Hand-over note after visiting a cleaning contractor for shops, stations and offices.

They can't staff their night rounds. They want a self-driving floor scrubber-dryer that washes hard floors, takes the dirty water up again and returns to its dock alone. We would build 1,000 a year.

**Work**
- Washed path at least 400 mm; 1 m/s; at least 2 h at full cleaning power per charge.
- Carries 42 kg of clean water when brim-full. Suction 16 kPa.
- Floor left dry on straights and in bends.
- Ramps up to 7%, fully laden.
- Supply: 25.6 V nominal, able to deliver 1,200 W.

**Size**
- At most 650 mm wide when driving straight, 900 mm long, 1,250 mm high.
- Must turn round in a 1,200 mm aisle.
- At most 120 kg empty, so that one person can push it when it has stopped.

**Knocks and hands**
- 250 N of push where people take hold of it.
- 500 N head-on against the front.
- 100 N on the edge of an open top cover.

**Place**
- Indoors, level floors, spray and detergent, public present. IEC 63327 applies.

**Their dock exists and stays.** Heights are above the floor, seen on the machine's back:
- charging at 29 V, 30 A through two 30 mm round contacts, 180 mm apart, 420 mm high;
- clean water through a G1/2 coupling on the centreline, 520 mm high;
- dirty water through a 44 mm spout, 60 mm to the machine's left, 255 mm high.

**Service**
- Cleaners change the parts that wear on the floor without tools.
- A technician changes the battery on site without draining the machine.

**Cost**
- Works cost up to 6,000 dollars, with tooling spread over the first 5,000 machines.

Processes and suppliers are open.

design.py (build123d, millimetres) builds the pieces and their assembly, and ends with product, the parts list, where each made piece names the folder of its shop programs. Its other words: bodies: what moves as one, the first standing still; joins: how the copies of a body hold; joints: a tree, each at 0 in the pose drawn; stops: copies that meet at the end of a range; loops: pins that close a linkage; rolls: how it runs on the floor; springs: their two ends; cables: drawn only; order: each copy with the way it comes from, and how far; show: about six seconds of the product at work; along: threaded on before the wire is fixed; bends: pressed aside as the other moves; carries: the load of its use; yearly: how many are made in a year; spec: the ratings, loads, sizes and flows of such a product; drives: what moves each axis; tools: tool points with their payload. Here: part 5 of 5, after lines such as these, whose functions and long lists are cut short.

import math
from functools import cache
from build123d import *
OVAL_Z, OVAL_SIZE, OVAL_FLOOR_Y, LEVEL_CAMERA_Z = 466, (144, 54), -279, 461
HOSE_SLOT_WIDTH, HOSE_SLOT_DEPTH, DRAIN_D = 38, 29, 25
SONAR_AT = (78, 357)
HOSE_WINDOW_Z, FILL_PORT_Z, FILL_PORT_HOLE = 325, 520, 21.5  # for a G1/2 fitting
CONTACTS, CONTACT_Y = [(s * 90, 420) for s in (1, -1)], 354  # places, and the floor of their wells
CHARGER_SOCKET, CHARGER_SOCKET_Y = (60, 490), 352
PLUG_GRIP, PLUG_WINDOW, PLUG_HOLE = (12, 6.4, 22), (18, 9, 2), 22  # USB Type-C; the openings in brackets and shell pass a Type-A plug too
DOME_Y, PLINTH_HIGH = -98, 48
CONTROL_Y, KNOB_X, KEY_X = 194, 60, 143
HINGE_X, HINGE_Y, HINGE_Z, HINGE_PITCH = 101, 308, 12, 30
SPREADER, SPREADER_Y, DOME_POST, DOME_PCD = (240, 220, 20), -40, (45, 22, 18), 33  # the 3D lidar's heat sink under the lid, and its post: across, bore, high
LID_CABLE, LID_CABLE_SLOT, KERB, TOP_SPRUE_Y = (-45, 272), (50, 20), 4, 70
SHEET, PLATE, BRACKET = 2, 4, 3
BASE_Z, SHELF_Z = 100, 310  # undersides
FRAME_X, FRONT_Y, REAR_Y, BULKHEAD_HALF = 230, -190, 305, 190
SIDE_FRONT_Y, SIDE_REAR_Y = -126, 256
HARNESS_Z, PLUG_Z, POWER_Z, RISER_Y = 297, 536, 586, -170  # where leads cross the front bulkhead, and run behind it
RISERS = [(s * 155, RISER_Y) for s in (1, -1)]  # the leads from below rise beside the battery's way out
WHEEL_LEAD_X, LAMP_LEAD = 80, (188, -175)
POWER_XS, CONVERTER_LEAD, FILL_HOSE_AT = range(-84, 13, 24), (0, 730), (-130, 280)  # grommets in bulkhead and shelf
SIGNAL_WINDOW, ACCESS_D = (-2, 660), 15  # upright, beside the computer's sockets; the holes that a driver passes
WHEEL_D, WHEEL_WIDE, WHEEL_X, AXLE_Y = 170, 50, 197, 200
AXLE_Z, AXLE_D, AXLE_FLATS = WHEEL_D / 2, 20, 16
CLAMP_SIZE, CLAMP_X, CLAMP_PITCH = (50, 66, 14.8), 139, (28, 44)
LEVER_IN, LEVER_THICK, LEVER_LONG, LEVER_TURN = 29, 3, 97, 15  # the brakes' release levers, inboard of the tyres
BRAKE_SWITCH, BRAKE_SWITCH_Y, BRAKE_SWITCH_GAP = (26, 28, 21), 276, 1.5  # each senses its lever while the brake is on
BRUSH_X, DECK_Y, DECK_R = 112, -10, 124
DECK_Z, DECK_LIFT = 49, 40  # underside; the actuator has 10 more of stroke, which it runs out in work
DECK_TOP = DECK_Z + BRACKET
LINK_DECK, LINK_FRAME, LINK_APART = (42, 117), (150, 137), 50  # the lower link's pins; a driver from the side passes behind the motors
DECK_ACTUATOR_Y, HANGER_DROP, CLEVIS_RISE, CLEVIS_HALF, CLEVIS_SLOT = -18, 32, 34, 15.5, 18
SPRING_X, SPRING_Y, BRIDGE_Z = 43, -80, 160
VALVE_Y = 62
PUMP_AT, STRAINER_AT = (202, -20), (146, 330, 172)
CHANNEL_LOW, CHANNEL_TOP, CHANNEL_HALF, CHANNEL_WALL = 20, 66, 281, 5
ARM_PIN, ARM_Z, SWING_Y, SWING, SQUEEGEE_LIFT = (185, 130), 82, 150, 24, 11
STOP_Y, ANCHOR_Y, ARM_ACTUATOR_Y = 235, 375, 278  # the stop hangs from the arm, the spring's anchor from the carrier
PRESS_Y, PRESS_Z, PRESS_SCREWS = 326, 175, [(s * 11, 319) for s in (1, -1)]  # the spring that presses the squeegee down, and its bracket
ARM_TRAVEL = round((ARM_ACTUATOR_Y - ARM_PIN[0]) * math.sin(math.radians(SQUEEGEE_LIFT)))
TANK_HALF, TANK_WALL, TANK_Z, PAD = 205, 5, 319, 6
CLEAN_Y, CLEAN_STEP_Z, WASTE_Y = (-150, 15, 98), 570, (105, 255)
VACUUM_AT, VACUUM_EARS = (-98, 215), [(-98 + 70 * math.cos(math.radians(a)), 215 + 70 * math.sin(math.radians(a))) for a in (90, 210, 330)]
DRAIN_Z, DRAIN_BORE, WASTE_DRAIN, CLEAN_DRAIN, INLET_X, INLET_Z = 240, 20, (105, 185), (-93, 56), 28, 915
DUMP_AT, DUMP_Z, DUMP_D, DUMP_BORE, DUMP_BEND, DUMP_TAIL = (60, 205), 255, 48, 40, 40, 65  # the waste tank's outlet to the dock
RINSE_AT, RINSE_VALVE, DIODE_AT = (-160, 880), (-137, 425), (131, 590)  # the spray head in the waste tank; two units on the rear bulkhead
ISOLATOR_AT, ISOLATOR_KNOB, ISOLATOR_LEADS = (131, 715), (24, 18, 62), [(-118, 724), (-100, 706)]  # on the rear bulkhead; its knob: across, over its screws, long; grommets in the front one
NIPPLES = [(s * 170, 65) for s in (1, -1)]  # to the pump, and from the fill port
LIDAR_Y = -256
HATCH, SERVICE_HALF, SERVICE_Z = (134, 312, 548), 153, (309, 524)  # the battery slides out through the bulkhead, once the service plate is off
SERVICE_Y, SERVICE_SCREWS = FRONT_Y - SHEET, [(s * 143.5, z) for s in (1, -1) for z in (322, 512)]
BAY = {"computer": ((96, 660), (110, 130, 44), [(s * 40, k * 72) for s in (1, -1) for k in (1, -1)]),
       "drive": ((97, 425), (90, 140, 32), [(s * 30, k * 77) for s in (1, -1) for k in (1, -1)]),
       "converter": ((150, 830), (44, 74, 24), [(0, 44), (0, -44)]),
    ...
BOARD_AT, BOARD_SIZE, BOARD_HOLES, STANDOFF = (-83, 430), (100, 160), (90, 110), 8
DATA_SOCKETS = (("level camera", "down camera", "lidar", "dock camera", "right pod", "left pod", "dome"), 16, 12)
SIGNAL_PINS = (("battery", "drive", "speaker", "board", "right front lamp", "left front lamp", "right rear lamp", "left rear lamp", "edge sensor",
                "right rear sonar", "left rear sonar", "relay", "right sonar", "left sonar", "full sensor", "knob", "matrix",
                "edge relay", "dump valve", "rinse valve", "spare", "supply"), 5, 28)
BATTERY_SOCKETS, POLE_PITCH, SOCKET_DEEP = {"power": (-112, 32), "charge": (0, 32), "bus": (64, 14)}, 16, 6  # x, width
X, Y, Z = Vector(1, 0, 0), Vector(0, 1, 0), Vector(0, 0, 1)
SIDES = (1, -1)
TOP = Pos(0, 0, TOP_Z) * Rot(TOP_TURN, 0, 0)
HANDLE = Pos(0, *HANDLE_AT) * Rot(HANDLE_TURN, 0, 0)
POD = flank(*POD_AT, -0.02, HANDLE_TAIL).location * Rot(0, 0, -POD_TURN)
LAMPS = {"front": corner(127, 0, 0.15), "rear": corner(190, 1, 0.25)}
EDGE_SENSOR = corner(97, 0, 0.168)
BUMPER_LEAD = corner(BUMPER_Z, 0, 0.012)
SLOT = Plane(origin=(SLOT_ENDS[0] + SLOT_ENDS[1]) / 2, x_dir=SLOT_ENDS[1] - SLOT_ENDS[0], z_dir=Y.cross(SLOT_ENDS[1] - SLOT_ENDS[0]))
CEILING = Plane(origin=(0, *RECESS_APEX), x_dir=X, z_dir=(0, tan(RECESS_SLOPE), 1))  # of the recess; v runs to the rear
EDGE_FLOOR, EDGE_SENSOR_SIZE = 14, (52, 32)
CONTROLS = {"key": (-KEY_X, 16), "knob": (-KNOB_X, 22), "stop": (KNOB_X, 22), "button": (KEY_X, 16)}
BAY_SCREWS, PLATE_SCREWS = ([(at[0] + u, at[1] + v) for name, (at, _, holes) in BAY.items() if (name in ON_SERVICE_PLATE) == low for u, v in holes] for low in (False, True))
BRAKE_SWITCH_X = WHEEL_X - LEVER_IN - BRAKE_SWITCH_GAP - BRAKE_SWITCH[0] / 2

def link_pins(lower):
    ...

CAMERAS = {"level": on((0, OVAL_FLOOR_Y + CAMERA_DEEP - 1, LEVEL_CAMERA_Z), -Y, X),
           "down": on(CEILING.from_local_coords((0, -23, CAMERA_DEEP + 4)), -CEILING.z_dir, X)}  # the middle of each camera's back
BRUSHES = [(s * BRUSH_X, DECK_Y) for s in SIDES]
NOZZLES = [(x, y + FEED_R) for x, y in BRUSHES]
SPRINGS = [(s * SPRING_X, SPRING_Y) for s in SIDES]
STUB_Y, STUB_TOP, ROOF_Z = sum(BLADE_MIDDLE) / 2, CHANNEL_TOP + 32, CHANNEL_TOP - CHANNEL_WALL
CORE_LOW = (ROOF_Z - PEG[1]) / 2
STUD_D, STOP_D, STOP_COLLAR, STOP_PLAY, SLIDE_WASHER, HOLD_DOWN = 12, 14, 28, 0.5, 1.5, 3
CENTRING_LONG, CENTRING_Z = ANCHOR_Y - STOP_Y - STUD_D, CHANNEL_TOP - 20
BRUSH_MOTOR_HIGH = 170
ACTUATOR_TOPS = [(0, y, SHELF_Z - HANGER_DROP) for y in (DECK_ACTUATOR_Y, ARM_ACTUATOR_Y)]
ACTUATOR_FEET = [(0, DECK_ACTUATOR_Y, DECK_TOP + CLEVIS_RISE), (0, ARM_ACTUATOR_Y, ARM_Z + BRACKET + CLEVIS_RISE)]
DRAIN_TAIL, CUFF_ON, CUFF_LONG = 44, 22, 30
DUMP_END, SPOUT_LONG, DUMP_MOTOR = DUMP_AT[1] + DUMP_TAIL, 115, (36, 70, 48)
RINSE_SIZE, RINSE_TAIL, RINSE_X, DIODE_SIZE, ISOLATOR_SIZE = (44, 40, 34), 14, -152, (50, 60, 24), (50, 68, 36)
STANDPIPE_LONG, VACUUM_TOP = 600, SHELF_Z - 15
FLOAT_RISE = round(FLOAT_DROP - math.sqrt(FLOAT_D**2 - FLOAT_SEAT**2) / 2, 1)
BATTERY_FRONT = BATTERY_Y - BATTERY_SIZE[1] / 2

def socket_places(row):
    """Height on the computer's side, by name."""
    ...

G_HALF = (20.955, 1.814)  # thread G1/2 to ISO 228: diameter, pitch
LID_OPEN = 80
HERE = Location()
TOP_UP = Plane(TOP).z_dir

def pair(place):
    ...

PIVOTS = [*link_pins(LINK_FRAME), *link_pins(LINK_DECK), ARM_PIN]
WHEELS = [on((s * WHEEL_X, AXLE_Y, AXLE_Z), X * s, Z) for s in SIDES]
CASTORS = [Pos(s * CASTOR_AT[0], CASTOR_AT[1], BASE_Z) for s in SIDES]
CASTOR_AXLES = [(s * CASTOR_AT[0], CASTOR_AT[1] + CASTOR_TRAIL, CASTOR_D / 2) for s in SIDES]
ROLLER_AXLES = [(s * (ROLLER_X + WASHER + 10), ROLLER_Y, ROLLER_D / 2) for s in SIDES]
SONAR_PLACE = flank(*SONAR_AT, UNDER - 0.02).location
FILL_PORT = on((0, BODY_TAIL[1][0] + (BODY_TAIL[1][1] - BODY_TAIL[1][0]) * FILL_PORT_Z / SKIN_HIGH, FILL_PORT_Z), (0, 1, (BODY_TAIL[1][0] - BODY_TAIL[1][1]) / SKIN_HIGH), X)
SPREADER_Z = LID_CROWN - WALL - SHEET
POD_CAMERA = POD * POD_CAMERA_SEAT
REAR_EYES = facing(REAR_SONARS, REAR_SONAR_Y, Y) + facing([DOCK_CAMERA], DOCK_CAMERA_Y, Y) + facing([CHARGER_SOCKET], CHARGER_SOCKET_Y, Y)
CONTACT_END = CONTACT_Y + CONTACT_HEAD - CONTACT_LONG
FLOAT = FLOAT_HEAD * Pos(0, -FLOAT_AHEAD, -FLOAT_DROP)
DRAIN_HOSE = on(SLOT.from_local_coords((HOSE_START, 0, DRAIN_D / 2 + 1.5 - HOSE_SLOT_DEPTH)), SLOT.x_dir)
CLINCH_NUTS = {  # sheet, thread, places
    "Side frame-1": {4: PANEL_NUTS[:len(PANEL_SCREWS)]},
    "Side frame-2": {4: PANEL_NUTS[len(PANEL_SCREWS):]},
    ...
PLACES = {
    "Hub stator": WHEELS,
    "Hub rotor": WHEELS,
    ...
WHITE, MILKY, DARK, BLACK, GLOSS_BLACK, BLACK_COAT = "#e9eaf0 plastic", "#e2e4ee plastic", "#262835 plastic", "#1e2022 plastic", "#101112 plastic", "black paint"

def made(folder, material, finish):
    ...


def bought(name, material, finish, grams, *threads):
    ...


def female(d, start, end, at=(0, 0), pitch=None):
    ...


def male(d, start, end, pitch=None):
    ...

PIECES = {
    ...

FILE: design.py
    "Ring terminal": bought("ring terminal M6 for 10 mm2, tinned", "copper", "nickel", 3),
    "Contact screw": {"bought": "ISO7380 M6x12"},
    "Dock camera": bought("wide-angle camera M22, USB, 1 W", "PBT", "black plastic", 25, male(22, 0, -17, 1)),
    "Charger socket": bought("two-pole charger socket M22, 29 V 15 A, with a screw cap, IP67", "PA6", "black plastic", 25, male(22, 0, -17, 1)),
    "Fill port": bought("dock fill coupling with check valve, G1/2", "acetal (POM)", "grey plastic", 20, male(G_HALF[0], 0, -20, G_HALF[1])),
    "Port nut": bought("back nut G1/2", "brass", "brass", 8, female(G_HALF[0], 0, 4, pitch=G_HALF[1])),
    "Handle loop": made("handle_loop", "ABS", WHITE),
    "Handle liner": made("handle_liner", "ABS", BLACK),
    "Handle screw": {"bought": "ISO7380 M5x8"},
}


def copies(name, *numbers):
    """The copies of a piece with these numbers, or all of them."""
    return [f"{name}-{k}" for k in numbers or range(1, len(PLACES.get(name, [HERE])) + 1)]


def every(*names):
    return [copy for name in names for copy in copies(name)]


def pivot(name, *which):
    """The copies on both sides of the pivots with these numbers: 1, 2 on the frame, 3, 4 on the deck, 5 the squeegee arm's."""
    return copies(name, *(k + side * len(PIVOTS) for k in which for side in (0, 1)))


def brush(k):
    return [f"{name}-{k}" for name in ("Brush shaft", "Brush hub", "Hub washer", "Hub screw", "Brush back", "Bristles")] + copies("Hub magnet", 3 * k - 2, 3 * k - 1, 3 * k)


HANDS = {"left": 1, "right": 2}
BODIES = {
    "frame": [],
    **{f"{hand} wheel": [f"Hub rotor-{k}", f"Tyre-{k}"] for hand, k in HANDS.items()},
    **{f"{hand} brake lever": [f"Brake lever-{k}"] for hand, k in HANDS.items()},
    **{f"{hand} castor": [f"Castor fork-{k}"] for hand, k in HANDS.items()},
    **{f"{hand} castor wheel": [f"Castor wheel-{k}"] for hand, k in HANDS.items()},
    "lower link": ["Deck link-1", *pivot("Link bush", 1, 3)],
    "upper link": ["Deck link-2", *pivot("Link bush", 2, 4)],
    "deck": [*every("Deck plate", "Deck tower", "Splash guard", "Guard washer", "Guard screw", "Deck nut", "Brush motor", "Motor screw", "Water valve", "Valve screw", "Nozzle", "Nozzle nut", "Deck spring"), *copies("Spring seat", 1, 2), *copies("Seat screw", 1, 2),
             *pivot("Link screw", 3, 4), *pivot("Link nut", 3, 4), "Clevis-1", "Clevis pin-3", "E-clip-3"],
    **{f"{hand} brush": brush(k) for hand, k in HANDS.items()},
    "deck actuator": ["Deck actuator-1"],
    "deck rod": ["Deck actuator rod-1"],
    "squeegee arm": [*every("Squeegee arm", "Swing pivot", "Thrust washer", "Pivot screw", "Stop sleeve", "Slide washer", "Hold-down washer", "Stop stud", "Centring spring", "Squeegee spring"),
                     *pivot("Link bush", 5), "Spring seat-5", "Seat screw-5", "Stud nut-1", "Clevis-2", "Clevis pin-4", "E-clip-4"],
    "squeegee": [*every("Squeegee carrier", "Swing bush", "Anchor stud", "Squeegee nut", "Roller washer", "Roller axle", "Roller cotter", "Squeegee channel", "Squeegee core", "Core insert", "Front blade", "Rear blade", "Squeegee knob", "Suction cuff"),
                 "Stud nut-2"],
    **{f"{hand} support wheel": [f"Support wheel-{k}"] for hand, k in HANDS.items()},
    "arm actuator": ["Arm actuator-1"],
    "arm rod": ["Arm actuator rod-1"],
    "float": ["Float ball-1"],
    "lid": [*every("Moving leaf", "Lid liner", "Lid stiffener", "Leaf screw", "Lid", "Lid screw", "Plinth", "Plinth screw", "Heat spreader", "Dome grommet", "Dome post", "Dome body", "Dome", "Dome screw", "Stop button", "Mode knob", "Key switch", "Key", "Start button"),
            *copies("Large nut", 1, 2), *copies("Small nut", 1, 2)],
}


def hinge(name, base, moves, at, axis, **words):
    return {"name": name, "type": "hinge", "on": base, "moves": moves, "at": list(at), "axis": list(axis), **words}


# Both lifts are drawn at touch-down, and their ranges are what lifts. The rods' further 10 and 12 run idle in the clevises' slots
# The squeegee swings 24 each way, until just short of the rear cover
JOINTS = [
    *[hinge(f"{hand} wheel", "frame", f"{hand} wheel", WHEELS[k - 1].position, X) for hand, k in HANDS.items()],
    *[hinge(f"{hand} brake release", "frame", f"{hand} brake lever", PLACES["Brake lever"][k - 1].position, X * -SIDES[k - 1], range=[0, LEVER_TURN], holds_by=[f"Hub stator-{k}", f"Brake lever-{k}"]) for hand, k in HANDS.items()],
    *[hinge(f"{hand} castor", "frame", f"{hand} castor", CASTORS[k - 1].position, Z) for hand, k in HANDS.items()],
    *[hinge(f"{hand} castor wheel", f"{hand} castor", f"{hand} castor wheel", CASTOR_AXLES[k - 1], X) for hand, k in HANDS.items()],
    hinge("deck actuator eye", "frame", "deck actuator", ACTUATOR_TOPS[0], X),
    {"name": "deck lift", "type": "slide", "on": "deck actuator", "moves": "deck rod", "at": ACTUATOR_FEET[0], "axis": [0, 0, 1], "range": [0, DECK_LIFT]},
    hinge("lower link", "frame", "lower link", (0, *LINK_FRAME), X),
    hinge("upper link", "frame", "upper link", (0, *link_pins(LINK_FRAME)[1]), X),
    hinge("deck pin", "lower link", "deck", (0, *LINK_DECK), X),
    *[hinge(f"{hand} brush", "deck", f"{hand} brush", (*BRUSHES[k - 1], DECK_TOP), Z) for hand, k in HANDS.items()],
    hinge("arm actuator eye", "frame", "arm actuator", ACTUATOR_TOPS[1], X),
    {"name": "squeegee lift", "type": "slide", "on": "arm actuator", "moves": "arm rod", "at": ACTUATOR_FEET[1], "axis": [0, 0, 1], "range": [0, ARM_TRAVEL]},
    hinge("squeegee arm", "frame", "squeegee arm", (0, *ARM_PIN), X),
    hinge("squeegee swing", "squeegee arm", "squeegee", (0, SWING_Y, ARM_Z - 6), Z, range=[-SWING, SWING]),
    *[hinge(f"{hand} support wheel", "squeegee", f"{hand} support wheel", ROLLER_AXLES[k - 1], X) for hand, k in HANDS.items()],
    {"name": "float", "type": "slide", "on": "frame", "moves": "float", "at": list(FLOAT.position), "axis": [0, 0, 1], "range": [0, FLOAT_RISE], "holds_by": "load"},
    hinge("lid", "frame", "lid", (TOP * Pos(0, HINGE_Y, HINGE_Z)).position, -X, range=[0, LID_OPEN], holds_by=["Fixed leaf-1", "Moving leaf-1"]),
]


def joined(how, base, others):
    return [[other, base, how] for other in others]


def clinch_numbers(sheet, d):
    before = sum(len(CLINCH_NUTS[other].get(d, [])) for other in list(CLINCH_NUTS)[:list(CLINCH_NUTS).index(sheet)])
    return range(before + 1, before + 1 + len(CLINCH_NUTS[sheet][d]))


JOINS = [
    *[j for sheet, nuts in CLINCH_NUTS.items() for d in nuts for j in joined("press", sheet, copies(f"Clinch nut M{d}", *clinch_numbers(sheet, d)))],
    *joined("press", "Front bulkhead-1", copies("Pilot pin")),
    # the frame is MIG welded in a jig; deck and arm are TIG welded
    *joined("weld", "Base plate-1", every("Side frame", "Axle post", "Nose post", "Rail post", "Link bracket", "Spring bridge", "Rear bulkhead", "Clamp nut")),
    *joined("weld", "Link bracket-1", pivot("Link nut", 1, 2, 5)), *joined("weld", "Deck tower-1", pivot("Link nut", 3, 4)),
    *joined("weld", "Bumper rail-1", copies("Rail post")),
    *[j for side in copies("Side frame") for j in joined("weld", side, every("Shelf", "Lidar shelf", "Front bulkhead", "Rear bulkhead", "Handle bar"))],
    *joined("weld", "Shelf-1", every("Hanger", "Battery stop", "Axle post", "Front bulkhead", "Rear bulkhead")),
    *joined("weld", "Lidar shelf-1", every("Slot wall", "Nose post", "Front bulkhead")),
    ["Grip tube-1", "Handle bar-1", "weld"],
    *[j for rib in copies("Hinge rib") for j in joined("weld", rib, every("Rear bulkhead", "Hinge plate"))], ["Hinge plate-1", "Rear bulkhead-1", "weld"],
    *[j for k in (1, 2) for j in joined("weld", f"Side frame-{k}", copies("Wing post", 2 * k - 1, 2 * k))],
    ["Deck tower-1", "Deck plate-1", "weld"], ["Clevis-1", "Deck plate-1", "weld"], ["Clevis-2", "Squeegee arm-1", "weld"],
    *joined("press", "Deck link-1", pivot("Link bush", 1, 3)), *joined("press", "Deck link-2", pivot("Link bush", 2, 4)), *joined("press", "Squeegee arm-1", pivot("Link bush", 5)),
    *[j for k in (1, 2) for j in joined("glue", f"Brush hub-{k}", brush(k)[-3:]) + joined("magnet", f"Brush back-{k}", brush(k)[-3:])],
    ["Swing bush-1", "Squeegee carrier-1", "press"],  # the centring spring's hooks lie in the grooves of its two studs; it is drawn without them
    *joined("press", "Squeegee core-1", copies("Core insert")), *joined("press", "Front shell-1", copies("Door insert")),  # knurled inserts, melted in
    ["Suction cuff-1", "Squeegee channel-1", "press"], *joined("press", "Vacuum motor-1", every("Vacuum cuff", "Silencer")),  # rubber, pushed on by hand
    *joined("press", "Main fuse-1", copies("Terminal boot", 1, 2)), *joined("press", "Contactor-1", copies("Terminal boot", 3, 4)),
    *[[plug, camera, "press"] for plug, camera in zip(copies("Camera plug"), copies("Depth camera"))],  # a plug is held by its socket's springs
    *[[f"Drain cuff-{k}", f"Drain elbow-{k}", "clamp"] for k in (1, 2)], ["Float cage-1", "Standpipe-1", "press"],
    *joined("glue", "Shelf-1", every("Tank pad", "Tank foot")), *joined("glue", "Service plate-1", copies("Battery buffer")),
    *joined("glue", "Lid liner-1", copies("Lid stiffener")), ["Handle liner-1", "Handle loop-1", "glue"], ["Heat spreader-1", "Lid-1", "glue"],  # the spreader lies on thermal transfer tape
    # the fittings are spin or hot-air welded to the tanks
    *joined("weld", "Clean tank-1", [*copies("Tank boss", *range(1, 7)), "Drain elbow-1", *copies("Tank nipple")]),
    *joined("weld", "Waste tank-1", [*copies("Tank boss", *range(7, 11)), "Drain elbow-2", "Dump elbow-1", "Inlet elbow-1", "Rinse nozzle-1", "Standpipe-1"]),
    ["Debris basket-1", "Inlet elbow-1", "snap"], *[[f"Roller cotter-{k}", f"Roller axle-{k}", "snap"] for k in (1, 2)],
    *[j for k, tank in enumerate(("Clean tank-1", "Waste tank-1"), 1) for j in ([f"Tank gasket-{k}", f"Tank cap-{k}", "glue"], [f"Tank gasket-{k}", tank, "rests"])],
    *joined("glue", "Top cover-1", every("Display window", "Lid buffer", "Spill collar")), ["Light matrix-1", "Display window-1", "glue"], ["Bay seal-1", "Front shell-1", "glue"],
    *[j for hand, k in (("Left", 1), ("Right", 2)) for j in (
        [f"Blue strip-{k}", f"{hand} panel-1", "glue"], [f"Drain hose-{k}", f"{hand} panel-1", "clamp"],  # the soft hose is pushed in between tabs
        *joined("glue", f"{hand} sill-1", copies("Panel magnet", 3 + 2 * k, 4 + 2 * k)), *joined("magnet", f"Side frame-{k}", copies("Panel magnet", 3 + 2 * k, 4 + 2 * k)),
        [f"{hand} front lens-1", "Base cover-1", "glue"], [f"{hand} rear lens-1", "Rear cover-1", "glue"],
        [f"{hand} pod face-1", f"{hand} pod-1", "glue"])],
    *joined("glue", "Base cover-1", every("Bumper", "Bumper switch", "Edge sensor frame")), ["Edge sensor-1", "Edge sensor frame-1", "glue"],
    *joined("glue", "Base cover-1", copies("Corner lamp", 1, 2)), *joined("glue", "Rear cover-1", copies("Corner lamp", 3, 4)),
    *joined("glue", "Front panel-1", [*every("Oval bezel", "Recess bezel", "Door seal"), *copies("Panel magnet", 1, 2, 3, 4)]),
    ["Camera gasket-1", "Oval bezel-1", "glue"], ["Recess pane-1", "Recess bezel-1", "glue"],
    *joined("magnet", "Front bulkhead-1", copies("Panel magnet", 1, 2, 3, 4)),
]


def put(what, way=None, travel=40):
    what = [what] if isinstance(what, str) else what
    return {"put": what, "from": list(way), "travel": travel} if way is not None else {"put": what}


def led(what, *moves):
    """A step that takes several straight moves, given from its place outward."""
    return {"put": [what] if isinstance(what, str) else what, "path": [list(m) for m in moves]}


def axially(name, travel=25, *numbers, way=1):
    """Copies that go in along their own axes; those that share an axis's direction share a step."""
    steps = {}
    for copy in copies(name, *numbers):
        axis = Plane(PLACES[name][int(copy.rpartition("-")[2]) - 1]).z_dir * way
        steps.setdefault(tuple(round(v, 5) + 0 for v in axis), []).append(copy)
    return [put(group, axis, travel) for axis, group in steps.items()]


def group(name, *steps):
    return {"group": name, "steps": list(steps)}


def clinched(sheet, *more):
    """A sheet gets its nuts before anything else."""
    return group(sheet, put(sheet), *[step for d in CLINCH_NUTS[sheet] for step in axially(f"Clinch nut M{d}", 12, *clinch_numbers(sheet, d))], *more)


def pivot_steps(name, travel, *which, way=1):
    return axially(name, travel, *(k + side * len(PIVOTS) for k in which for side in (0, 1)), way=way)


def pin_steps(k):
    return [put(f"Clevis pin-{k}", X, 42), put(f"E-clip-{k}", -Y, 14)]


def side_steps(hand, k):
    out, s = Plane(PLACES["Sonar"][k - 1]).z_dir, SIDES[k - 1]
    return [group(f"{hand} side", put(f"{hand} panel-1"), put(f"Blue strip-{k}", out, 20), put(f"Sonar-{k}", out, 30), put(f"Large nut-{k + 2}", -out, 30), put(f"Drain hose-{k}", X * s, 50)),
            put(f"@{hand} side", X * s, 120)]


def pod_steps(hand, k):
    """The camera is plugged to its lead, which hangs out of the shell, and screwed through the shell to the frame; then the pod goes over it."""
    out, both_screws = Plane(pair(POD)[k - 1]).z_dir, (2 * k - 1, 2 * k)
    return [group(f"{hand} pod camera", put(f"Pod bracket-{k}"), *axially("Depth camera", 30, k + 2), *axially("Camera screw", 15, 2 * k + 3, 2 * k + 4), *axially("Camera plug", 30, k + 2, way=-1)),
            *axially("Pod spacer", 20, *both_screws), put(f"@{hand} pod camera", out, 50), *axially("Pod bracket screw", 40, *both_screws),
            group(f"{hand} camera pod", put(f"{hand} pod face-1"), put(f"{hand} pod-1", -out, 50)), put(f"@{hand} camera pod", out, 50), *axially("Pod screw", 15, *both_screws)]


def lens_steps(end, first):
    return [put(f"{hand} {end} lens-1", Plane(PLACES["Corner lamp"][first + k]).z_dir, 40) for k, hand in enumerate(("Left", "Right"))]


ORDER = [
    put("Base plate-1"), *axially("Clamp nut"), put(every("Spring bridge", "Axle post", "Nose post"), Z, 100),
    group("bracket", put("Link bracket-1"), *pivot_steps("Link nut", 15, 1, 2, 5)), put("@bracket", Z, 100),
    put(copies("Rail post"), -Z, 80), put("Bumper rail-1", -Z, 80),
    clinched("Shelf-1", put(copies("Hanger"), -Z, 60), put("Battery stop-1", Z, 30)), put("@Shelf-1", Z, 100),
    *[step for k, s in enumerate(SIDES, 1) for step in (clinched(f"Side frame-{k}", *axially("Wing post", 20, 2 * k - 1, 2 * k, way=-1)), put(f"@Side frame-{k}", X * s, 100))],
    clinched("Lidar shelf-1", put("Slot wall-1", -Z, 60)), put("@Lidar shelf-1", -Y, 250),
    clinched("Front bulkhead-1", *axially("Pilot pin", way=-1)), put("@Front bulkhead-1", -Y, 200),
    clinched("Rear bulkhead-1", put(copies("Hinge rib"), Y, 40), put("Hinge plate-1", TOP_UP, 20)), put("@Rear bulkhead-1", Y, 150),
    clinched("Handle bar-1", put("Grip tube-1", -Plane(HANDLE).y_dir, 250)), put("@Handle bar-1", Plane(HANDLE).y_dir, 250),
    *axially("Cable grommet"), *axially("Edge trim"), *axially("Plate grommet"), *axially("Hose grommet"),
    # vacuum motor and pump
    group("vacuum", put("Vacuum motor-1"), put("Vacuum cuff-1", Z, 30), *axially("Vacuum mount"), *axially("Vacuum screw")), led("@vacuum", (0, 0, -45), (0, 20, 0), (44, 0, 0), (0, 250, 0)),
    *axially("Mount screw"), put("Silencer-1", Y, 80),
    led("Pump-1", (0, 0, 30), (120, 0, 0)), *axially("Pump screw", 230), put("Strainer-1", Y, 40), *axially("Strainer screw", 50),
    # the squeegee's arm, lift and spring
    group("carrier", put("Squeegee carrier-1"), put("Swing bush-1", Z, 20), put("Anchor stud-1", -Z, 30), *axially("Stud nut", 20, 2), *axially("Roller washer", 25, 1, 2), *axially("Roller axle", 45), *axially("Squeegee nut", 20),
          put("Support wheel-1", X, 30), put("Support wheel-2", -X, 30), *axially("Roller washer", 25, 3, 4), *axially("Roller cotter", 30)),
    group("arm", put("Squeegee arm-1"), put("Clevis-2", Z, 50), *pivot_steps("Link bush", 10, 5, way=-1), *axially("Spring seat", 40, 5), *axially("Seat screw", 25, 5),
          put("Stop sleeve-1", -Z, 30), put("Slide washer-1", -Z, 20), put("@carrier", -Z, 50), put(["Thrust washer-1", "Slide washer-2"], -Z, 30), put("Swing pivot-1", -Z, 40), put("Pivot screw-1", Z, 30),
          put("Hold-down washer-1", -Z, 30), put("Stop stud-1", -Z, 50), *axially("Stud nut", 20, 1), put("Centring spring-1", -Z, 40)),
    led("Arm actuator-1", (0, 120, 0)), *pin_steps(2),
    put("Arm actuator rod-1", -Z, 130), put("@arm", -Z, 120), *pivot_steps("Link screw", 200, 5), *pin_steps(4), put("Squeegee spring-1", Z, 40),
    group("press", put("Press bracket-1"), *axially("Spring seat", 40, 6), *axially("Seat screw", 25, 6)), led("@press", (0, 0, 30), (0, 80, 0)), *axially("Press screw"),
    # the brush deck comes with its actuator; the pivots' screws are driven from the sides, before the wheels are on
    *axially("Spring seat", 40, 3, 4), *axially("Seat screw", 25, 3, 4),
    *[step for name, k in (("upper link", 2), ("lower link", 1)) for step in (
        group(name, put(f"Deck link-{k}"), *pivot_steps("Link bush", 10, k, k + 2, way=-1)), led(f"@{name}", (0, -52, 0), (0, 0, -220)), *pivot_steps("Link screw", 200, k))],
    group("tower", put("Deck tower-1"), *pivot_steps("Link nut", 15, 3, 4)),
    group("deck", put("Deck plate-1"), put("@tower", Z, 50), put("Clevis-1", Z, 150), put("Splash guard-1", Z, 200), *axially("Guard washer"), *axially("Guard screw"),
          put(["Deck actuator-1", "Deck actuator rod-1"], Z, 150), *pin_steps(3),
          put("Water valve-1", Z, 160), *axially("Valve screw"), *axially("Deck nut"), *axially("Nozzle"), *axially("Nozzle nut"), *axially("Spring seat", 40, 1, 2), *axially("Seat screw", 25, 1, 2), put(copies("Deck spring"), Z, 60),
          *[put([f"Brush motor-{k}", f"Brush shaft-{k}"], Z, 60) for k in (1, 2)], *axially("Motor screw"),
          put(copies("Brush hub"), -Z, 40), put(copies("Hub magnet"), -Z, 15), *axially("Hub washer"), *axially("Hub screw")),
    put("@deck", -Z, 280), *pivot_steps("Link screw", 200, 3, 4), *pin_steps(1),
    # running gear
    put(copies("Brake switch"), -Z, 40), *axially("Switch screw", 40), put(copies("Axle clamp", 3, 4), -Z, 60),
    *[put([f"Hub stator-{k}", f"Hub rotor-{k}", f"Tyre-{k}", f"Brake lever-{k}"], -Z, 200) for k in (1, 2)],
    put(copies("Axle clamp", 1, 2), -Z, 60), *axially("Clamp screw", 60),
    *[put([f"Castor plate-{k}", f"Castor fork-{k}", f"Castor wheel-{k}"], -Z, 60) for k in (1, 2)],
    *[led(copy, (0, 0, -20), (s * 20, 0, 0), (0, 0, -100)) for copy, s in zip(copies("Castor screw"), (1, 1, -1, -1) * 2)], *axially("Castor nut", 15),
    # supply, electronics and tanks
    put(["Lidar body-1", "Lidar window-1"], Z, 80), *axially("Lidar screw"),
    put("Battery strap-1", Z, 700), *axially("Strap screw"), put(every("Tank pad", "Tank foot"), Z, 700),
    put(every("Computer", "Converter", "Contactor", "Main fuse", "Safety relay", "Edge relay", "Branch fuses"), -Y, 150), *axially("Bay screw", 25, *range(1, len(BAY_SCREWS) + 1)),
    *axially("Terminal boot"), put(every("Rinse valve", "Charge diode", "Isolator"), -Y, 70), *axially("Unit screw"),
    *axially("Level sensor", 40), *axially("Small nut", 25, 3, 4, 5, way=-1),
    group("clean tank", put("Clean tank-1"), *axially("Tank boss", 20, *range(1, 7)), put(["Drain elbow-1", *copies("Tank nipple")], -Z, 30)),
    group("waste tank", put("Waste tank-1"), *axially("Tank boss", 20, *range(7, 11)), put(["Drain elbow-2", "Dump elbow-1"], -Z, 30), put("Standpipe-1", -Z, 650),
          put(["Inlet elbow-1", "Rinse nozzle-1"], Y, 50), led("Debris basket-1", (0, -28, 0), (0, 0, 300)),
          led(["Float cage-1", "Float ball-1"], (0, 0, 16), (0, -11, 0), (0, 0, 200))),
    put("@clean tank", Z, 800), put("@waste tank", Z, 800), put(copies("Tank shim"), Z, 600), *axially("Tank screw"), *axially("Drain cuff", 30),
    put("Dump valve-1", Y, 120), *axially("Dump screw"),
    # covers
    group("band", put("Top cover-1"), put("Spill collar-1", -TOP_UP, 250), put([*copies("Lid buffer"), "Deck plug-1"], TOP_UP, 20),
          group("display", put("Display window-1"), put("Light matrix-1", Y, 120)), put("@display", -Plane(TOP).y_dir, 150)),
    put("@band", Z, 250), *axially("Top screw"),
    *[step for k in (1, 2) for step in (group(f"cap {k}", put(f"Tank cap-{k}"), put(f"Tank gasket-{k}", -TOP_UP, 40)), put(f"@cap {k}", TOP_UP, 60))],
    *side_steps("Left", 1), *side_steps("Right", 2), *axially("Panel screw", 50),
    group("base", put("Base cover-1"), put("Bumper switch-1", -Y, 250), put("Bumper-1", -Y, 250), *axially("Corner lamp", 15, 1, 2, way=-1), *lens_steps("front", 0),
          put("Edge sensor frame-1", -EDGE_SENSOR.z_dir, 30), put("Edge sensor-1", EDGE_SENSOR.z_dir, 30)),
    put("@base", -Y, 260), *axially("Skirt screw"),
    group("back", put("Rear cover-1"), *axially("Corner lamp", 15, 3, 4, way=-1), *lens_steps("rear", 2), put(copies("Charging contact"), Y, 30), *axially("Contact nut"),
          *axially("Ring terminal"), *axially("Contact washer"), *axially("Contact screw"), put([*copies("Sonar", 3, 4), "Dock camera-1", "Charger socket-1"], Y, 30), *axially("Large nut", 30, 5, 6, 7, 8, way=-1),
          put("Fill port-1", Plane(FILL_PORT).z_dir, 40), put("Port nut-1", -Plane(FILL_PORT).z_dir, 30)),
    put("@back", Y, 260), *axially("Rear screw", 80),
    group("shell", put("Front shell-1"), put("Bay seal-1", Y, 20), *axially("Door insert")), put("@shell", -Y, 560), *axially("Shell screw", 100), *pod_steps("Left", 1), *pod_steps("Right", 2),
    group("loop", put("Handle loop-1"), put("Handle liner-1", -Plane(HANDLE).y_dir, 300)), put("@loop", Plane(HANDLE).y_dir, 320), *axially("Handle screw", 40),
    group("lid top", put("Lid-1"), put("Heat spreader-1", -TOP_UP, 40), put("Dome grommet-1", -TOP_UP, 20), put("Dome post-1", TOP_UP, 30), put(["Dome body-1", "Dome-1"], TOP_UP, 30), *axially("Dome screw", 40),
          put("Plinth-1", TOP_UP, 90), *axially("Plinth screw"),
          put(every("Stop button", "Mode knob", "Start button"), TOP_UP, 60), put(every("Key switch", "Key"), TOP_UP, 60), *axially("Large nut", 50, 1, 2, way=-1), *axially("Small nut", 40, 1, 2, way=-1)),
    group("lid", put("Lid liner-1"), *[put([f"Fixed leaf-{k}", f"Moving leaf-{k}"], -TOP_UP, 40) for k in (1, 2)], *axially("Lid stiffener"), *axially("Leaf screw"), put("@lid top", TOP_UP, 60), *axially("Lid screw", 50)),
    put("@lid", TOP_UP, 60), *axially("Hinge screw", 60),
    # the battery and the service plate go in through the front, as they are changed
    put("Battery-1", -Y, 360),
    clinched("Service plate-1", *axially("Battery buffer", 30), put(every("Wheel drive", "Speaker"), -Y, 50), *axially("Bay screw", 25, *range(len(BAY_SCREWS) + 1, len(PLACES["Bay screw"]) + 1)),
             *axially("Standoff"), put("Cleaning board-1", -Y, 50), *axially("Board screw"),
             *[step for k, name in ((2, "Down"), (1, "Level")) for step in (
                 group(f"{name} camera", put(f"{name} camera bracket-1"), *axially("Depth camera", 30, k), *axially("Camera screw", 10, 2 * k - 1, 2 * k), *axially("Camera plug", 10, k, way=-1)),
                 put(f"@{name} camera", -Y, 150))],
             *axially("Bracket screw", 10)),
    put("@Service plate-1", -Y, 160), *axially("Service screw", 130),
    group("panel", put("Front panel-1"), put(every("Oval bezel", "Recess bezel"), Y, 120), put("Camera gasket-1", Y, 20), put("Recess pane-1", CEILING.z_dir, 8),
          put("Door seal-1", Y, 120), put(copies("Panel magnet", 1, 2, 3, 4), Y, 15)),
    put("@panel", -Y, 160), *axially("Door screw"),
    # brushes, sills and squeegee; in use a brush slides in from the side under the lifted deck
    *[put([f"Brush back-{k}", f"Bristles-{k}"], -Z, 60) for k in (1, 2)],
    *[step for hand, k, s in (("Left", 1, 1), ("Right", 2, -1)) for step in (
        group(f"{hand} sill", put(f"{hand} sill-1"), *axially("Panel magnet", 15, 3 + 2 * k, 4 + 2 * k, way=-1)), put(f"@{hand} sill", X * s, 60))],
    group("spreader", put("Squeegee core-1"), put(copies("Core insert"), Z, 20), put("Front blade-1", -Y, 120), put("Rear blade-1", Y, 120)),
    group("bar", put("Squeegee channel-1"), put("@spreader", -Z, 70), *axially("Squeegee knob", 30, 1, 4)),
    put("@bar", Y, 120), *axially("Squeegee knob", 30, 2, 3), put("Suction cuff-1", Z, 40),
]


def lead(d, *corners, finish="black rubber"):
    """A cable or hose through its corners, each rounded to over three diameters; a name says which body carries what follows."""
    body, points = "frame", []
    for corner in corners:
        if isinstance(corner, str):
            body = corner
        else:
            points.append((body, Vector(corner)))
    ways = [(b - a).normalized() for (_, a), (_, b) in zip(points, points[1:])]
    through = [(*points[0], ways[0])]
    for (body, p), a, b in zip(points[1:], ways, ways[1:]):
        radius, half = 3.1 * d, math.radians(a.get_angle(b) / 2)
        if half > 0.001:
            reach, crown = radius * math.tan(half), p + (b - a).normalized() * radius * (1 / math.cos(half) - 1)
            through += [(body, p - a * reach, a), *[(body, crown, (a + b).normalized())] * (half > 0.4), (body, p + b * reach, b)]
    through.append((*points[-1], ways[-1]))
    return {"d": d, "finish": finish, "through": [[body, [round(v, 1) for v in p], [round(v, 3) for v in way]] for body, p, way in through]}


def on_side(side, *corners):
    return [(side * x, y, z) for x, y, z in map(tuple, corners)]


def in_lid(*corners):
    return [(TOP * Pos(corner)).position for corner in corners]


SOCKET_Y, GAP_X, STUD_Y = SERVICE_Y - STANDOFF - 8, (TANK_HALF + FRAME_X - SHEET) / 2, FRONT_Y - 35
BOARD_OUTLETS = {name: (13.4 * (k - 3) + 2 - 2 * max(2 - k, 0), 7 - BOARD_SIZE[1] / 2) for k, name in enumerate(("pump", "vacuum", "right brush", "left brush", "valve", "deck lift", "squeegee lift"))}
BOARD_INLETS = {name: (u, BOARD_SIZE[1] / 2 - 7) for name, u in (("minus", -20), ("plus", -12.8), ("clean level", 10), ("waste level", 23), ("bus", 36))}


def from_board(name):
    """From a terminal at the board's lower edge through the bulkhead, under the shelf."""
    x, z = BOARD_AT[0] + BOARD_OUTLETS[name][0], BOARD_AT[1] + BOARD_OUTLETS[name][1]
    return [(x, SOCKET_Y, z - 4), (x, SOCKET_Y, HARNESS_Z), (x, FRONT_Y + 45, HARNESS_Z)]


def to_board(name):
    x, z = BOARD_AT[0] + BOARD_INLETS[name][0], BOARD_AT[1] + BOARD_INLETS[name][1]
    return [(x, SOCKET_Y, z + 34), (x, SOCKET_Y, z + 4)]


def to_drive(x, end=1):
    """To the drive's upper edge, or with end = -1 to its lower one."""
    z = BAY["drive"][0][1] + end * BAY["drive"][1][1] / 2
    return [(x, SOCKET_Y, z + end * 26), (x, SOCKET_Y, z)]


def from_battery(name, pole, y):
    """From a pole of a socket straight out through the hatch."""
    x = BATTERY_SOCKETS[name][0] + pole * POLE_PITCH / 2
    return [(x, BATTERY_FRONT + SOCKET_DEEP, PLUG_Z), (x, y, PLUG_Z)]


def computer_socket(name):
    row = DATA_SOCKETS if name in DATA_SOCKETS[0] else SIGNAL_PINS
    (x, z), (wide, _, _), _ = BAY["computer"]
    return Vector(x - wide / 2 + SOCKET_DEEP, FRONT_Y - row[2], z + socket_places(row)[name])


def to_computer(name):
    """From behind the bulkhead through the upright window."""
    end, x = computer_socket(name), SIGNAL_WINDOW[0] + (3 if name in DATA_SOCKETS[0] else -3)
    return [(x, RISER_Y, end.Z), (x, end.Y, end.Z), end]


def up_to_computer(name, x):
    """From the service plate or the battery, in front of the bulkhead."""
    end = computer_socket(name)
    return [(x, end.Y, POWER_Z), (x, end.Y, end.Z), end]


def through_bulkhead(x, rise=0):
    return [(x, RISER_Y, POWER_Z + rise), (x, SOCKET_Y, POWER_Z + rise)]


def to_relay(x, rise=0):
    return [*through_bulkhead(x, rise), (x, SOCKET_Y, BAY["relay"][0][1] - BAY["relay"][1][1] / 2)]


def from_edge_relay(rise):
    """From its side through the bulkhead's upper window."""
    (x, z), (wide, _, _), _ = BAY["edge relay"]
    return [(x + wide / 2, -203, z + rise), (-104, -203, z + rise), (-104, RISER_Y, z + rise)]


def from_brake_switch(side):
    """Up through the base plate, beside the wheel's lead."""
    x, y = BRAKE_SWITCH_X - (BRAKE_SWITCH[0] - 1) / 2, AXLE_Y + 5.5
    return on_side(side, (x, BRAKE_SWITCH_Y, 94), (x - 16, BRAKE_SWITCH_Y, 94), (WHEEL_LEAD_X, y, 86), (WHEEL_LEAD_X, y, 150), (56, 110, 195))


def riser(side, k, low=280):
    """Up through the shelf as lead k of six, and on beside the battery's hatch."""
    x, y = side * (RISERS[0][0] + 4.6 * math.cos(k * math.pi / 3)), RISER_Y + 4.6 * math.sin(k * math.pi / 3)
    return [(x, y, low), (x, y, HATCH[2] + 16 + 4 * k)]


def round_tank(side, z):
    """Forward through the gap between tanks and side frame, and in behind the bulkhead."""
    return on_side(side, (GAP_X + 3, SIDE_FRONT_Y, z), (BULKHEAD_HALF + 3, RISER_Y, z))


def from_lid(k, *corners):
    """From the lid down beside its hinges, where the lead has its slack, and forward along the right of the tanks."""
    x, low, z = LID_CABLE[0] + 6 * (2 - k), 900 + 6 * k, 932 + 5 * k
    return ["lid", *in_lid(*corners, (x, LID_CABLE[1], corners[-1][2])), "frame", (x, LID_CABLE[1] + 6, low), (-GAP_X, LID_CABLE[1] - 8, z), *round_tank(-1, z)]


def control(name):
    x = CONTROLS[name][0]
    return [(x, CONTROL_Y + CONTROLS[name][1] / 2, 30), (x, CONTROL_Y + 35, 30)]

def ray(place, start, end, u=0, v=0):
    """Two points behind a sensor or lamp."""
    return [(place * Pos(u, v, -start)).position, (place * Pos(u, v, -end)).position]


RED, YELLOW, BLUE, CLEAR_HOSE = "red rubber", "yellow rubber", "blue rubber", "white plastic"
GLAND_Y, GLAND_Z = DECK_Y - 50, DECK_TOP + BRUSH_MOTOR_HIGH - 15
INLET_Y = WASTE_Y[1] + 24
FUSE_X, CONTACTOR_X = BAY["fuse"][0][0], BAY["contactor"][0][0]
LUG_Y, LUG_Z, UNIT_Y = CONTACT_END - 3, CONTACTS[0][1] + 17, REAR_Y - 15
DIODE_IN, DIODE_OUT = (DIODE_AT[1] + s * DIODE_SIZE[1] / 2 for s in (-1, 1))
RINSE_OUT, RINSE_IN = (RINSE_VALVE[1] + s * (RINSE_SIZE[1] / 2 + RINSE_TAIL) for s in (-1, 1))
DUMP_LEAD = Vector(DUMP_AT[0] + 44, DUMP_END - 2, DUMP_Z + DUMP_MOTOR[2] - 12)
DRAIN_CORNER = DRAIN_HOSE.position - SLOT.x_dir * ((DRAIN_HOSE.position.Z - DRAIN_Z) / SLOT.x_dir.Z)
DRAIN_END, PUMP_TOP = DRAIN_TAIL - CUFF_ON + CUFF_LONG, BASE_Z + PLATE + 61
STRAINER_IN, STRAINER_OUT = (Vector(STRAINER_AT) + (-32, s * 8, 0) for s in (-1, 1))
POWER = [
    lead(6, *from_battery("power", -1, STUD_Y + 6), (FUSE_X, STUD_Y + 6, POWER_Z), (FUSE_X, STUD_Y + 6, 626), finish=RED),
    *[lead(6, stud, (x, stud[1], z), (x, RISER_Y + 10, z), *round_tank(1, z)[::-1], (TANK_HALF + 5, 150, z), (TANK_HALF + 5, WASTE_Y[1] + 8, z),
           (ISOLATOR_AT[0] + ISOLATOR_SIZE[0] / 2, UNIT_Y - 4, z), finish=RED)
      for stud, (x, z) in zip(((FUSE_X + 2.2, STUD_Y + 6, 683.5), (CONTACTOR_X - 2, STUD_Y, 659)), ISOLATOR_LEADS)],
    lead(5, (CONTACTOR_X - 2, STUD_Y, 626), (CONTACTOR_X - 2, STUD_Y, 600), *to_board("plus"), finish=RED),
    lead(5, (CONTACTOR_X + 3, STUD_Y, 626), (CONTACTOR_X + 3, STUD_Y, 602), (-88, -242, 562), (112, -242, 562), *to_drive(112), finish=RED),
    lead(5, *from_battery("power", 1, SOCKET_Y), to_board("minus")[-1]),
    lead(5, *from_battery("power", 1, -242), (100, -242, PLUG_Z), *to_drive(100)),
    lead(3, *from_battery("power", 1, -232), (-74, -212, 600), (-74, -212, 716), (-56, -212, 716)),
    lead(5, (CONTACTOR_X + 3, STUD_Y, 659), (CONTACTOR_X + 3, STUD_Y, 678), (-80, -212, 730), (-56, -212, 730), finish=RED),
    lead(4, (-32, SOCKET_Y, CONVERTER_LEAD[1]), (CONVERTER_LEAD[0], SOCKET_Y, CONVERTER_LEAD[1]), (CONVERTER_LEAD[0], RISER_Y, CONVERTER_LEAD[1]), (94, RISER_Y, 825), (94, -203, 825), (128, -203, 825)),
    lead(4, (128, -203, 805), (106, -203, 805), (106, RISER_Y, 805), *to_computer("supply")),
    lead(3, (-36, -210, 708), (-36, -210, 685), finish=RED),
    lead(6, (CONTACTS[0][0], LUG_Y, LUG_Z), (CONTACTS[0][0], LUG_Y, 462), (CONTACTS[0][0], UNIT_Y, 462), (DIODE_AT[0], UNIT_Y, 500), (DIODE_AT[0], UNIT_Y, DIODE_IN), finish=RED),
    lead(4, *ray(REAR_EYES[3], 18, 62, 3), (DIODE_AT[0] - 16, UNIT_Y, 525), (DIODE_AT[0] - 16, UNIT_Y, DIODE_IN), finish=RED),
    lead(4, *ray(REAR_EYES[3], 18, 33, -3), (-70, 319, CHARGER_SOCKET[1]), (CONTACTS[1][0], LUG_Y + 5, 462), (CONTACTS[1][0], LUG_Y + 5, LUG_Z)),
    *[lead(6, *start, *round_tank(s, 558), (s * 50, RISER_Y + 10, 558), (s * POWER_XS[-1], RISER_Y + 4, POWER_Z), (s * POWER_XS[-1], -216, POWER_Z), *from_battery("charge", s, -216)[::-1], finish=finish)
      for s, finish, start in ((1, RED, [(DIODE_AT[0], UNIT_Y, DIODE_OUT), (DIODE_AT[0], UNIT_Y, 645), (TANK_HALF + 5, WASTE_Y[1] + 8, 645), (TANK_HALF + 5, 150, 645)]),
                               (-1, "black rubber", [(CONTACTS[1][0], LUG_Y, LUG_Z), (CONTACTS[1][0], LUG_Y, 462), (CONTACTS[1][0], WASTE_Y[1] + 9, 462), (-GAP_X, WASTE_Y[1] + 8, 475)]))],
]
STOP_LEADS = [
    lead(4, *from_lid(0, *control("stop")), *to_relay(POWER_XS[1] - 2), finish=YELLOW),
    lead(3, *from_lid(1, *control("key")), *to_relay(POWER_XS[1] + 2.5), finish=YELLOW),
    lead(3, *from_lid(2, *control("button")), *to_relay(POWER_XS[2] - 2.5), finish=YELLOW),
    lead(4, *ray(BUMPER_LEAD.location, -1, 48), (LAMP_LEAD[0] + 4, LAMP_LEAD[1], 80), (LAMP_LEAD[0] + 4, LAMP_LEAD[1], 125), (193, -110, 160), (193, -110, 262), *riser(1, 0, 262), (150, RISER_Y + 6, 770), *from_edge_relay(-16)[::-1], finish=YELLOW),
    lead(3, *from_edge_relay(0), *through_bulkhead(POWER_XS[2] + 2.5), (POWER_XS[2] + 2.5, SOCKET_Y, 566), (62, SOCKET_Y, 566), *to_drive(62), finish=YELLOW),
    lead(3, *from_edge_relay(16), *to_computer("edge relay"), finish=YELLOW),
    lead(3, *from_brake_switch(1), (56, 96, 282), (-50, 26, 282), *riser(-1, 3, 282), *to_relay(POWER_XS[2], -3.8), finish=YELLOW),
    lead(3, *from_brake_switch(-1), (-56, 100, 288), (-56, 20, 288), *riser(-1, 0, 288), *to_relay(POWER_XS[1] + 0.5, -3.8), finish=YELLOW),
    lead(4, (-70.5, -200, 635), (-78, -200, 635), finish=YELLOW),
    lead(3, (-48, -234, 615), (-48, -234, 575), (74, -234, 575), *to_drive(74), finish=YELLOW),
    lead(3, computer_socket("relay") - X * 72.5, computer_socket("relay"), finish=YELLOW),
]
MOTOR_LEADS = [
    lead(7, (CLAMP_X - 29, AXLE_Y, AXLE_Z), (WHEEL_LEAD_X, AXLE_Y, AXLE_Z), (WHEEL_LEAD_X, AXLE_Y, 150), (70, 110, 200), (70, 80, HARNESS_Z), (116, -140, HARNESS_Z), (116, SOCKET_Y, HARNESS_Z), *to_drive(116, -1)),
    lead(7, (29 - CLAMP_X, AXLE_Y, AXLE_Z), (-WHEEL_LEAD_X, AXLE_Y, AXLE_Z), (-WHEEL_LEAD_X, AXLE_Y, 150), (-62, 110, 200), (-62, 100, 275), (55, 75, 275), (90, -140, HARNESS_Z), (90, SOCKET_Y, HARNESS_Z), *to_drive(90, -1)),
    lead(7, *from_board("vacuum"), (-130, 95, HARNESS_Z), (-116, 112, 180), (*VACUUM_AT, 180), (*VACUUM_AT, VACUUM_TOP - 88)),
    lead(6, *from_board("right brush"), (-BRUSH_X, -105, HARNESS_Z), "deck", (-BRUSH_X, -100, GLAND_Z), (-BRUSH_X, GLAND_Y, GLAND_Z)),
    lead(6, *from_board("left brush"), (BRUSH_X, -120, HARNESS_Z - 10), "deck", (BRUSH_X, -100, GLAND_Z), (BRUSH_X, GLAND_Y, GLAND_Z)),
    lead(4, *from_board("pump"), (PUMP_AT[0], -105, HARNESS_Z), (PUMP_AT[0], -105, 126), (PUMP_AT[0], PUMP_AT[1] - 52, 126)),
    lead(4, *from_board("valve"), (-45, 30, HARNESS_Z), (-9, VALVE_Y, 250), "deck", (-9, VALVE_Y, DECK_TOP + 42)),
    lead(4, *from_board("deck lift"), (0, DECK_ACTUATOR_Y - 38, HARNESS_Z), "deck actuator", (0, DECK_ACTUATOR_Y - 38, SHELF_Z - HANGER_DROP - 5)),
    lead(4, *from_board("squeegee lift"), (26, -80, HARNESS_Z + 6), (26, 200, HARNESS_Z), (0, ARM_ACTUATOR_Y - 38, HARNESS_Z), "arm actuator", (0, ARM_ACTUATOR_Y - 38, SHELF_Z - HANGER_DROP - 5)),
]
SIDE_NAMES = ((1, "left"), (-1, "right"))
SIGNAL_LEADS = [
    lead(3, *to_board("bus")[::-1], (-40, -202, 560), (20, -202, 560), *up_to_computer("board", 20)),
    lead(3, *to_drive(86)[::-1], (86, -226, 550), *up_to_computer("drive", 30)),
    lead(3, *from_battery("bus", 0, -218), *up_to_computer("battery", 35)),
    lead(3, (20, -202, 345), (47, -212, 345), (47, -212, 550), *up_to_computer("speaker", 25)),
    lead(4, *ray(CAMERAS["level"], PLUG_GRIP[2], 43), (38, -202, LEVEL_CAMERA_Z), (38, -202, 550), *up_to_computer("level camera", 31)),
    lead(4, *ray(CAMERAS["down"], PLUG_GRIP[2], 34), (43, -206, 452), (43, -202, 550), *up_to_computer("down camera", 26)),
    lead(4, (12, LIDAR_Y + 30, 250), (12, RISER_Y, 250), *riser(1, 3, 250), *to_computer("lidar")),
    lead(3, (0, -260, 890), (0, RISER_Y, 890), *to_computer("matrix")),
    *[lead(3, *on_side(s, *ray(POD_CAMERA, PLUG_GRIP[2], 42), (GAP_X + 2, 120, 860), (GAP_X + 2, 60, 850)), *round_tank(s, 850), *to_computer(f"{hand} pod")) for s, hand in SIDE_NAMES],
    *[lead(3, *on_side(s, *ray(SONAR_PLACE, 18, 38)), *round_tank(s, SONAR_AT[1]), (s * 175, RISER_Y, 600), *to_computer(f"{hand} sonar")) for s, hand in SIDE_NAMES],
    *[lead(3, *on_side(s, *ray(REAR_EYES[0], 18, 70), (200, 240, 192), (GAP_X - 4, 100, 195), (GAP_X - 4, 85, 284)), *riser(s, 5, 284), *to_computer(f"{hand} rear sonar")) for s, hand in SIDE_NAMES],
    lead(4, *ray(REAR_EYES[2], 18, 38), (-60, 312, 650), (-90, INLET_Y, 650), (-TANK_HALF - 5, WASTE_Y[1] + 8, 650), (-TANK_HALF - 5, 150, 650), *round_tank(-1, 650), *to_computer("dock camera")),
    lead(3, (-FRAME_X - 2, 32, 395), (-FRAME_X - 3, -20, 395), (-GAP_X, -40, 395), *round_tank(-1, 575), *through_bulkhead(POWER_XS[0] - 2), *to_board("clean level")),
    lead(3, (FRAME_X + 2, 186, 835), (FRAME_X + 3, 186, 820), (FRAME_X + 3, 110, 780), (GAP_X, 110, 760), *round_tank(1, 760), (0, RISER_Y + 8, 760), *through_bulkhead(POWER_XS[0] + 2), *to_board("waste level")),
    lead(3, (FRAME_X + 2, 20, 890), (FRAME_X + 3, 20, 840), (FRAME_X + 3, -20, 800), (GAP_X, -40, 780), *round_tank(1, 780), *to_computer("full sensor")),
    *[lead(3, *on_side(s, *ray(LAMPS["front"].location, 10, 60), (197, -112, 150), (197, -112, 274)), *riser(s, 2, 274), *to_computer(f"{hand} front lamp")) for s, hand in SIDE_NAMES],
    *[lead(3, *on_side(s, *ray(LAMPS["rear"].location, 10, 40), (195, 262, 200), (GAP_X, 100, 205), (GAP_X, 90, 290)), *riser(s, 1, 290), *to_computer(f"{hand} rear lamp")) for s, hand in SIDE_NAMES],
    lead(3, *ray(EDGE_SENSOR.location, EDGE_FLOOR, 26), (LAMP_LEAD[0] - 2, LAMP_LEAD[1], 90), (LAMP_LEAD[0] - 2, LAMP_LEAD[1], 125), (188, -108, 160), (188, -108, 268), *riser(1, 4, 268), *to_computer("edge sensor")),
    lead(3, *from_lid(3, *control("knob")), *to_computer("knob")),
    lead(3, DUMP_LEAD, DUMP_LEAD + (0, 0, 10), DUMP_LEAD + (-24, 0, 10), DUMP_LEAD + (-24, 0, 124), (GAP_X, WASTE_Y[1] + 8, 415), *round_tank(1, 415), (180, RISER_Y, 610), *to_computer("dump valve")),
    lead(3, (RINSE_VALVE[0] - RINSE_SIZE[0] / 2, 286, 415), (-180, 286, 415), (-GAP_X, WASTE_Y[1] + 3, 415), *round_tank(-1, 415), (-180, RISER_Y, 610), *to_computer("rinse valve")),
    lead(4, *from_lid(4, (0, DOME_Y, SPREADER_Z + SHEET + DOME_POST[2]), (0, DOME_Y, 24)), *to_computer("dome")),
]
HOSES = [
    lead(42, "squeegee", (0, STUB_Y, CHANNEL_TOP + 125), (0, STUB_Y, 289), "frame", (0, INLET_Y, 366), (0, INLET_Y, 640), (INLET_X, INLET_Y, 780), (INLET_X, INLET_Y, INLET_Z - 50)),
    lead(DRAIN_D - 1, (WASTE_DRAIN[0] + DRAIN_END, WASTE_DRAIN[1], DRAIN_Z), DRAIN_CORNER, DRAIN_HOSE.position),
    lead(DRAIN_D - 1, (CLEAN_DRAIN[0], CLEAN_DRAIN[1] + DRAIN_END, DRAIN_Z), (CLEAN_DRAIN[0], DRAIN_CORNER.Y, DRAIN_Z), *on_side(-1, DRAIN_CORNER, DRAIN_HOSE.position)),
    lead(8, (*NIPPLES[0], TANK_Z - 25), (*NIPPLES[0], 262), (102, 105, STRAINER_IN.Z), (102, 230, STRAINER_IN.Z), STRAINER_IN - X * 34, STRAINER_IN, finish=CLEAR_HOSE),
    lead(8, STRAINER_OUT, STRAINER_OUT - X * 48, (113, 230, 186), (113, 115, 186), (PUMP_AT[0], 70, 210), (PUMP_AT[0], PUMP_AT[1] + 38, 210), (PUMP_AT[0], PUMP_AT[1] + 38, PUMP_TOP), finish=CLEAR_HOSE),
    lead(8, (PUMP_AT[0], PUMP_AT[1] + 14, PUMP_TOP), (PUMP_AT[0], PUMP_AT[1] + 14, 245), (150, VALVE_Y - 6, 245), (17, VALVE_Y - 6, 245), "deck", (17, VALVE_Y - 6, DECK_TOP + 34), finish=CLEAR_HOSE),
    *[lead(8, "deck", *on_side(s, *[(x, y, DECK_TOP + 11) for x, y in ((36, VALVE_Y), (56, VALVE_Y), (BRUSH_X - 30, NOZZLES[0][1]), (BRUSH_X - 18, NOZZLES[0][1]))]), finish=CLEAR_HOSE) for s in SIDES],
    lead(9, *ray(FILL_PORT, 22, 51), (-60, 296, FILL_PORT_Z), (*FILL_HOSE_AT, 495), (*FILL_HOSE_AT, RINSE_IN), finish=BLUE),
    lead(9, (*FILL_HOSE_AT, RINSE_OUT), (*FILL_HOSE_AT, 250), (-182, 240, 200), (*NIPPLES[1], 200), (*NIPPLES[1], TANK_Z - 25), finish=BLUE),
    lead(8, (RINSE_X, FILL_HOSE_AT[1], RINSE_IN), (RINSE_X, FILL_HOSE_AT[1], 760), *[(RINSE_AT[0], WASTE_Y[1] + 14, RINSE_AT[1] - drop) for drop in (70, 24)], finish=BLUE),
]
CABLES = POWER + STOP_LEADS + MOTOR_LEADS + SIGNAL_LEADS + HOSES

product = {
    "name": "Robot floor scrubber-dryer",
    "yearly": 1000,
    "pieces": PIECES,
    "bodies": BODIES,
    "joins": JOINS,
    "joints": JOINTS,
    "loops": [{"between": ["upper link", "deck"], "at": [0, *link_pins(LINK_DECK)[1]], "axis": [1, 0, 0]},
              {"between": ["deck rod", "deck"], "at": ACTUATOR_FEET[0], "axis": [1, 0, 0]},
              {"between": ["arm rod", "squeegee arm"], "at": ACTUATOR_FEET[1], "axis": [1, 0, 0]}],
    "stops": [{"joint": "lid", "at": 0, "between": ["Lid liner-1", "Lid buffer-1"]}, {"joint": "lid", "at": LID_OPEN, "between": ["Moving leaf-1", "Fixed leaf-1"]},
              *[{"joint": "squeegee swing", "at": s * SWING, "between": ["Stop sleeve-1", "Squeegee carrier-1"]} for s in SIDES],
              *[{"joint": "float", "at": at, "between": ["Float ball-1", "Float cage-1"]} for at in (0, FLOAT_RISE)],
              *[{"joint": f"{hand} brake release", "at": at, "between": [f"Brake lever-{k}", f"Hub stator-{k}"]} for hand, k in HANDS.items() for at in (0, LEVER_TURN)]],
    "bends": [["Bristles-1", "Bristles-2"]],
    "springs": [*[{"copy": f"Deck spring-{k}", "from": ["deck", [*at, DECK_TOP]], "to": ["frame", [*at, BRIDGE_Z]]} for k, at in enumerate(SPRINGS, 1)],
                {"copy": "Squeegee spring-1", "from": ["squeegee arm", [0, PRESS_Y, ARM_Z + BRACKET]], "to": ["frame", [0, PRESS_Y, PRESS_Z]]},
                {"copy": "Centring spring-1", "from": ["squeegee arm", [0, STOP_Y + STUD_D / 2, CENTRING_Z]], "to": ["squeegee", [0, ANCHOR_Y - STUD_D / 2, CENTRING_Z]]}],
    "drives": [*[{"joint": f"{hand} wheel", "by": [f"Hub stator-{k}", f"Hub rotor-{k}"], "rated": 17, "peak": 35, "speed": 675, "brake": True} for hand, k in HANDS.items()],
               *[{"joint": f"{hand} brush", "by": [f"Brush motor-{k}", f"Brush shaft-{k}"], "rated": 6, "peak": 12, "speed": 1080} for hand, k in HANDS.items()],
               {"joint": "deck lift", "by": ["Deck actuator-1", "Deck actuator rod-1"], "rated": 750, "peak": 750, "speed": 10},
               {"joint": "squeegee lift", "by": ["Arm actuator-1", "Arm actuator rod-1"], "rated": 750, "peak": 750, "speed": 10}],
    # The vacuum motor's fan and the pump's diaphragm move inside their units, and have no joints
    "tools": [{"on": "Clean tank-1", "at": [0, 0, 680], "payload_kg": 42}],
    "rolls": {"along": [0, -1, 0], "wheels": [[f"{hand} {wheel}", f"{tread}-{k}"] for wheel, tread in (("wheel", "Tyre"), ("castor wheel", "Castor wheel"), ("support wheel", "Support wheel")) for hand, k in HANDS.items()]},
    "carries": [{"on": ["Clean tank-1"], "newtons": 420}],
    # Battery rail, 25.6 V, 49 A at the most: battery, 60 A fuse, isolator; then the contactor (10 mm2, red) and the branch fuses, 10 A for the converter and 2 A for the control circuit.
    # Nine tenths of its 1.5 kWh last 2.1 h at full suction and brush load (670 W), and 3.4 h in light work (410 W); at rated load (835 W and more) 1.7 h at most.
    # The key lies in the control circuit: turned off, it drops safety relay, contactor and the converter's enable. The isolator's knob is in the rear cover.
    # Drive rail, 25.6 V, behind the contactor: wheel drive and cleaning board (30 A each, held to the rail's limit together), on 6 mm2 with returns of their own.
    # Logic rail, 12 V 10 A, from the converter to the computer, which feeds its sensors and lamps through their leads.
    # Charging, 29 V: the two rear contacts (30 A) and the charger socket (15 A) go through the charge diode and its fuse to the battery's charge port, so the contacts are dead off the dock.
    # The charger's voltage wakes the battery's protection board: a flat or switched-off robot charges without computer or key. At a tenth of its charge the computer puts the battery to sleep.
    # Wheel drive: each hub motor's phases, encoder and brake in one 7 mm cable through its axle; the brakes close without power, and their levers free them for pushing.
    # Cleaning board: vacuum (13.3 A, on a 30 A plug), two brushes (5.9 A each), pump and valve on MOSFETs, both actuators on H-bridges, two level sensors.
    # Computer: both lidars on Ethernet, five cameras on USB, four sonars, edge sensor, the clean tank's full sensor, lamps, matrix, speaker and knob; CAN to drive, board and battery.
    # On the dock it opens the dump valve (0.4 A), and turns the dock's water to the spray head with the rinse valve (0.3 A) before the clean tank is filled.
    # Stop circuit (yellow): the stop button's two contacts, the two brake switches in series with them and the computer's watchdog go to the safety relay. One of its channels drops the contactor, the other the drive's
    # torque; wheels, brushes, vacuum, pump and valve stop, and the computer stays on. Only the start button resets it, and only if the contactor's mirror contact shows it open.
    # While a brake lever is in its released detent the relay cannot be reset, so nothing drives.
    # The bumper's strip goes to the edge relay, which the computer feeds and reads. Its output goes to the drive's safe direction input: the wheels stop and may only reverse, and it resets itself once the strip is free.
    # No fixed lead crosses the battery's hatch: those of battery and service plate unplug in front of it.
    # Leads end in keyed plugs or ring terminals and are tied to the frame, hoses end in clips; these are not drawn
    "cables": CABLES,
    "order": ORDER,
    "show": [{"move": {"lid": 70, "deck lift": DECK_LIFT, "squeegee lift": ARM_TRAVEL}, "seconds": 1.2},
             {"move": {"lid": 0, "deck lift": 0, "squeegee lift": 0}, "seconds": 1.2},
             {"move": {"roll": 400, "left brush": 1080, "right brush": -1080, "squeegee swing": 18}, "seconds": 1.5, "steady": True},
             {"move": {"roll": 800, "left brush": 2160, "right brush": -2160, "squeegee swing": -18}, "seconds": 1.5, "steady": True},
             {"move": {"squeegee swing": 0, "deck lift": DECK_LIFT, "squeegee lift": ARM_TRAVEL}, "seconds": 0.8}],
    "spec": {"grams": 95000, "volts": 25.6, "watts": 1200,
             "loads": [{"in": "Waste tank-1", "bar": 0.16}, {"on": "Grip tube-1", "newtons": 250, "way": [0, -1, 0]}, {"on": "Bumper rail-1", "newtons": 500, "way": [0, 1, 0]},
                       {"joint": "lid", "newtons": 100}],
             "flows": [{"of": "air", "in": [0, STUB_Y, CORE_LOW], "out": [0, STUB_Y, CHANNEL_TOP + 110], "bore": 18},
                       {"of": "air", "in": [INLET_X, INLET_Y, INLET_Z - 45], "out": [*VACUUM_AT, TANK_Z], "open": {"float": 0}, "shut": {"float": FLOAT_RISE}}]},
}
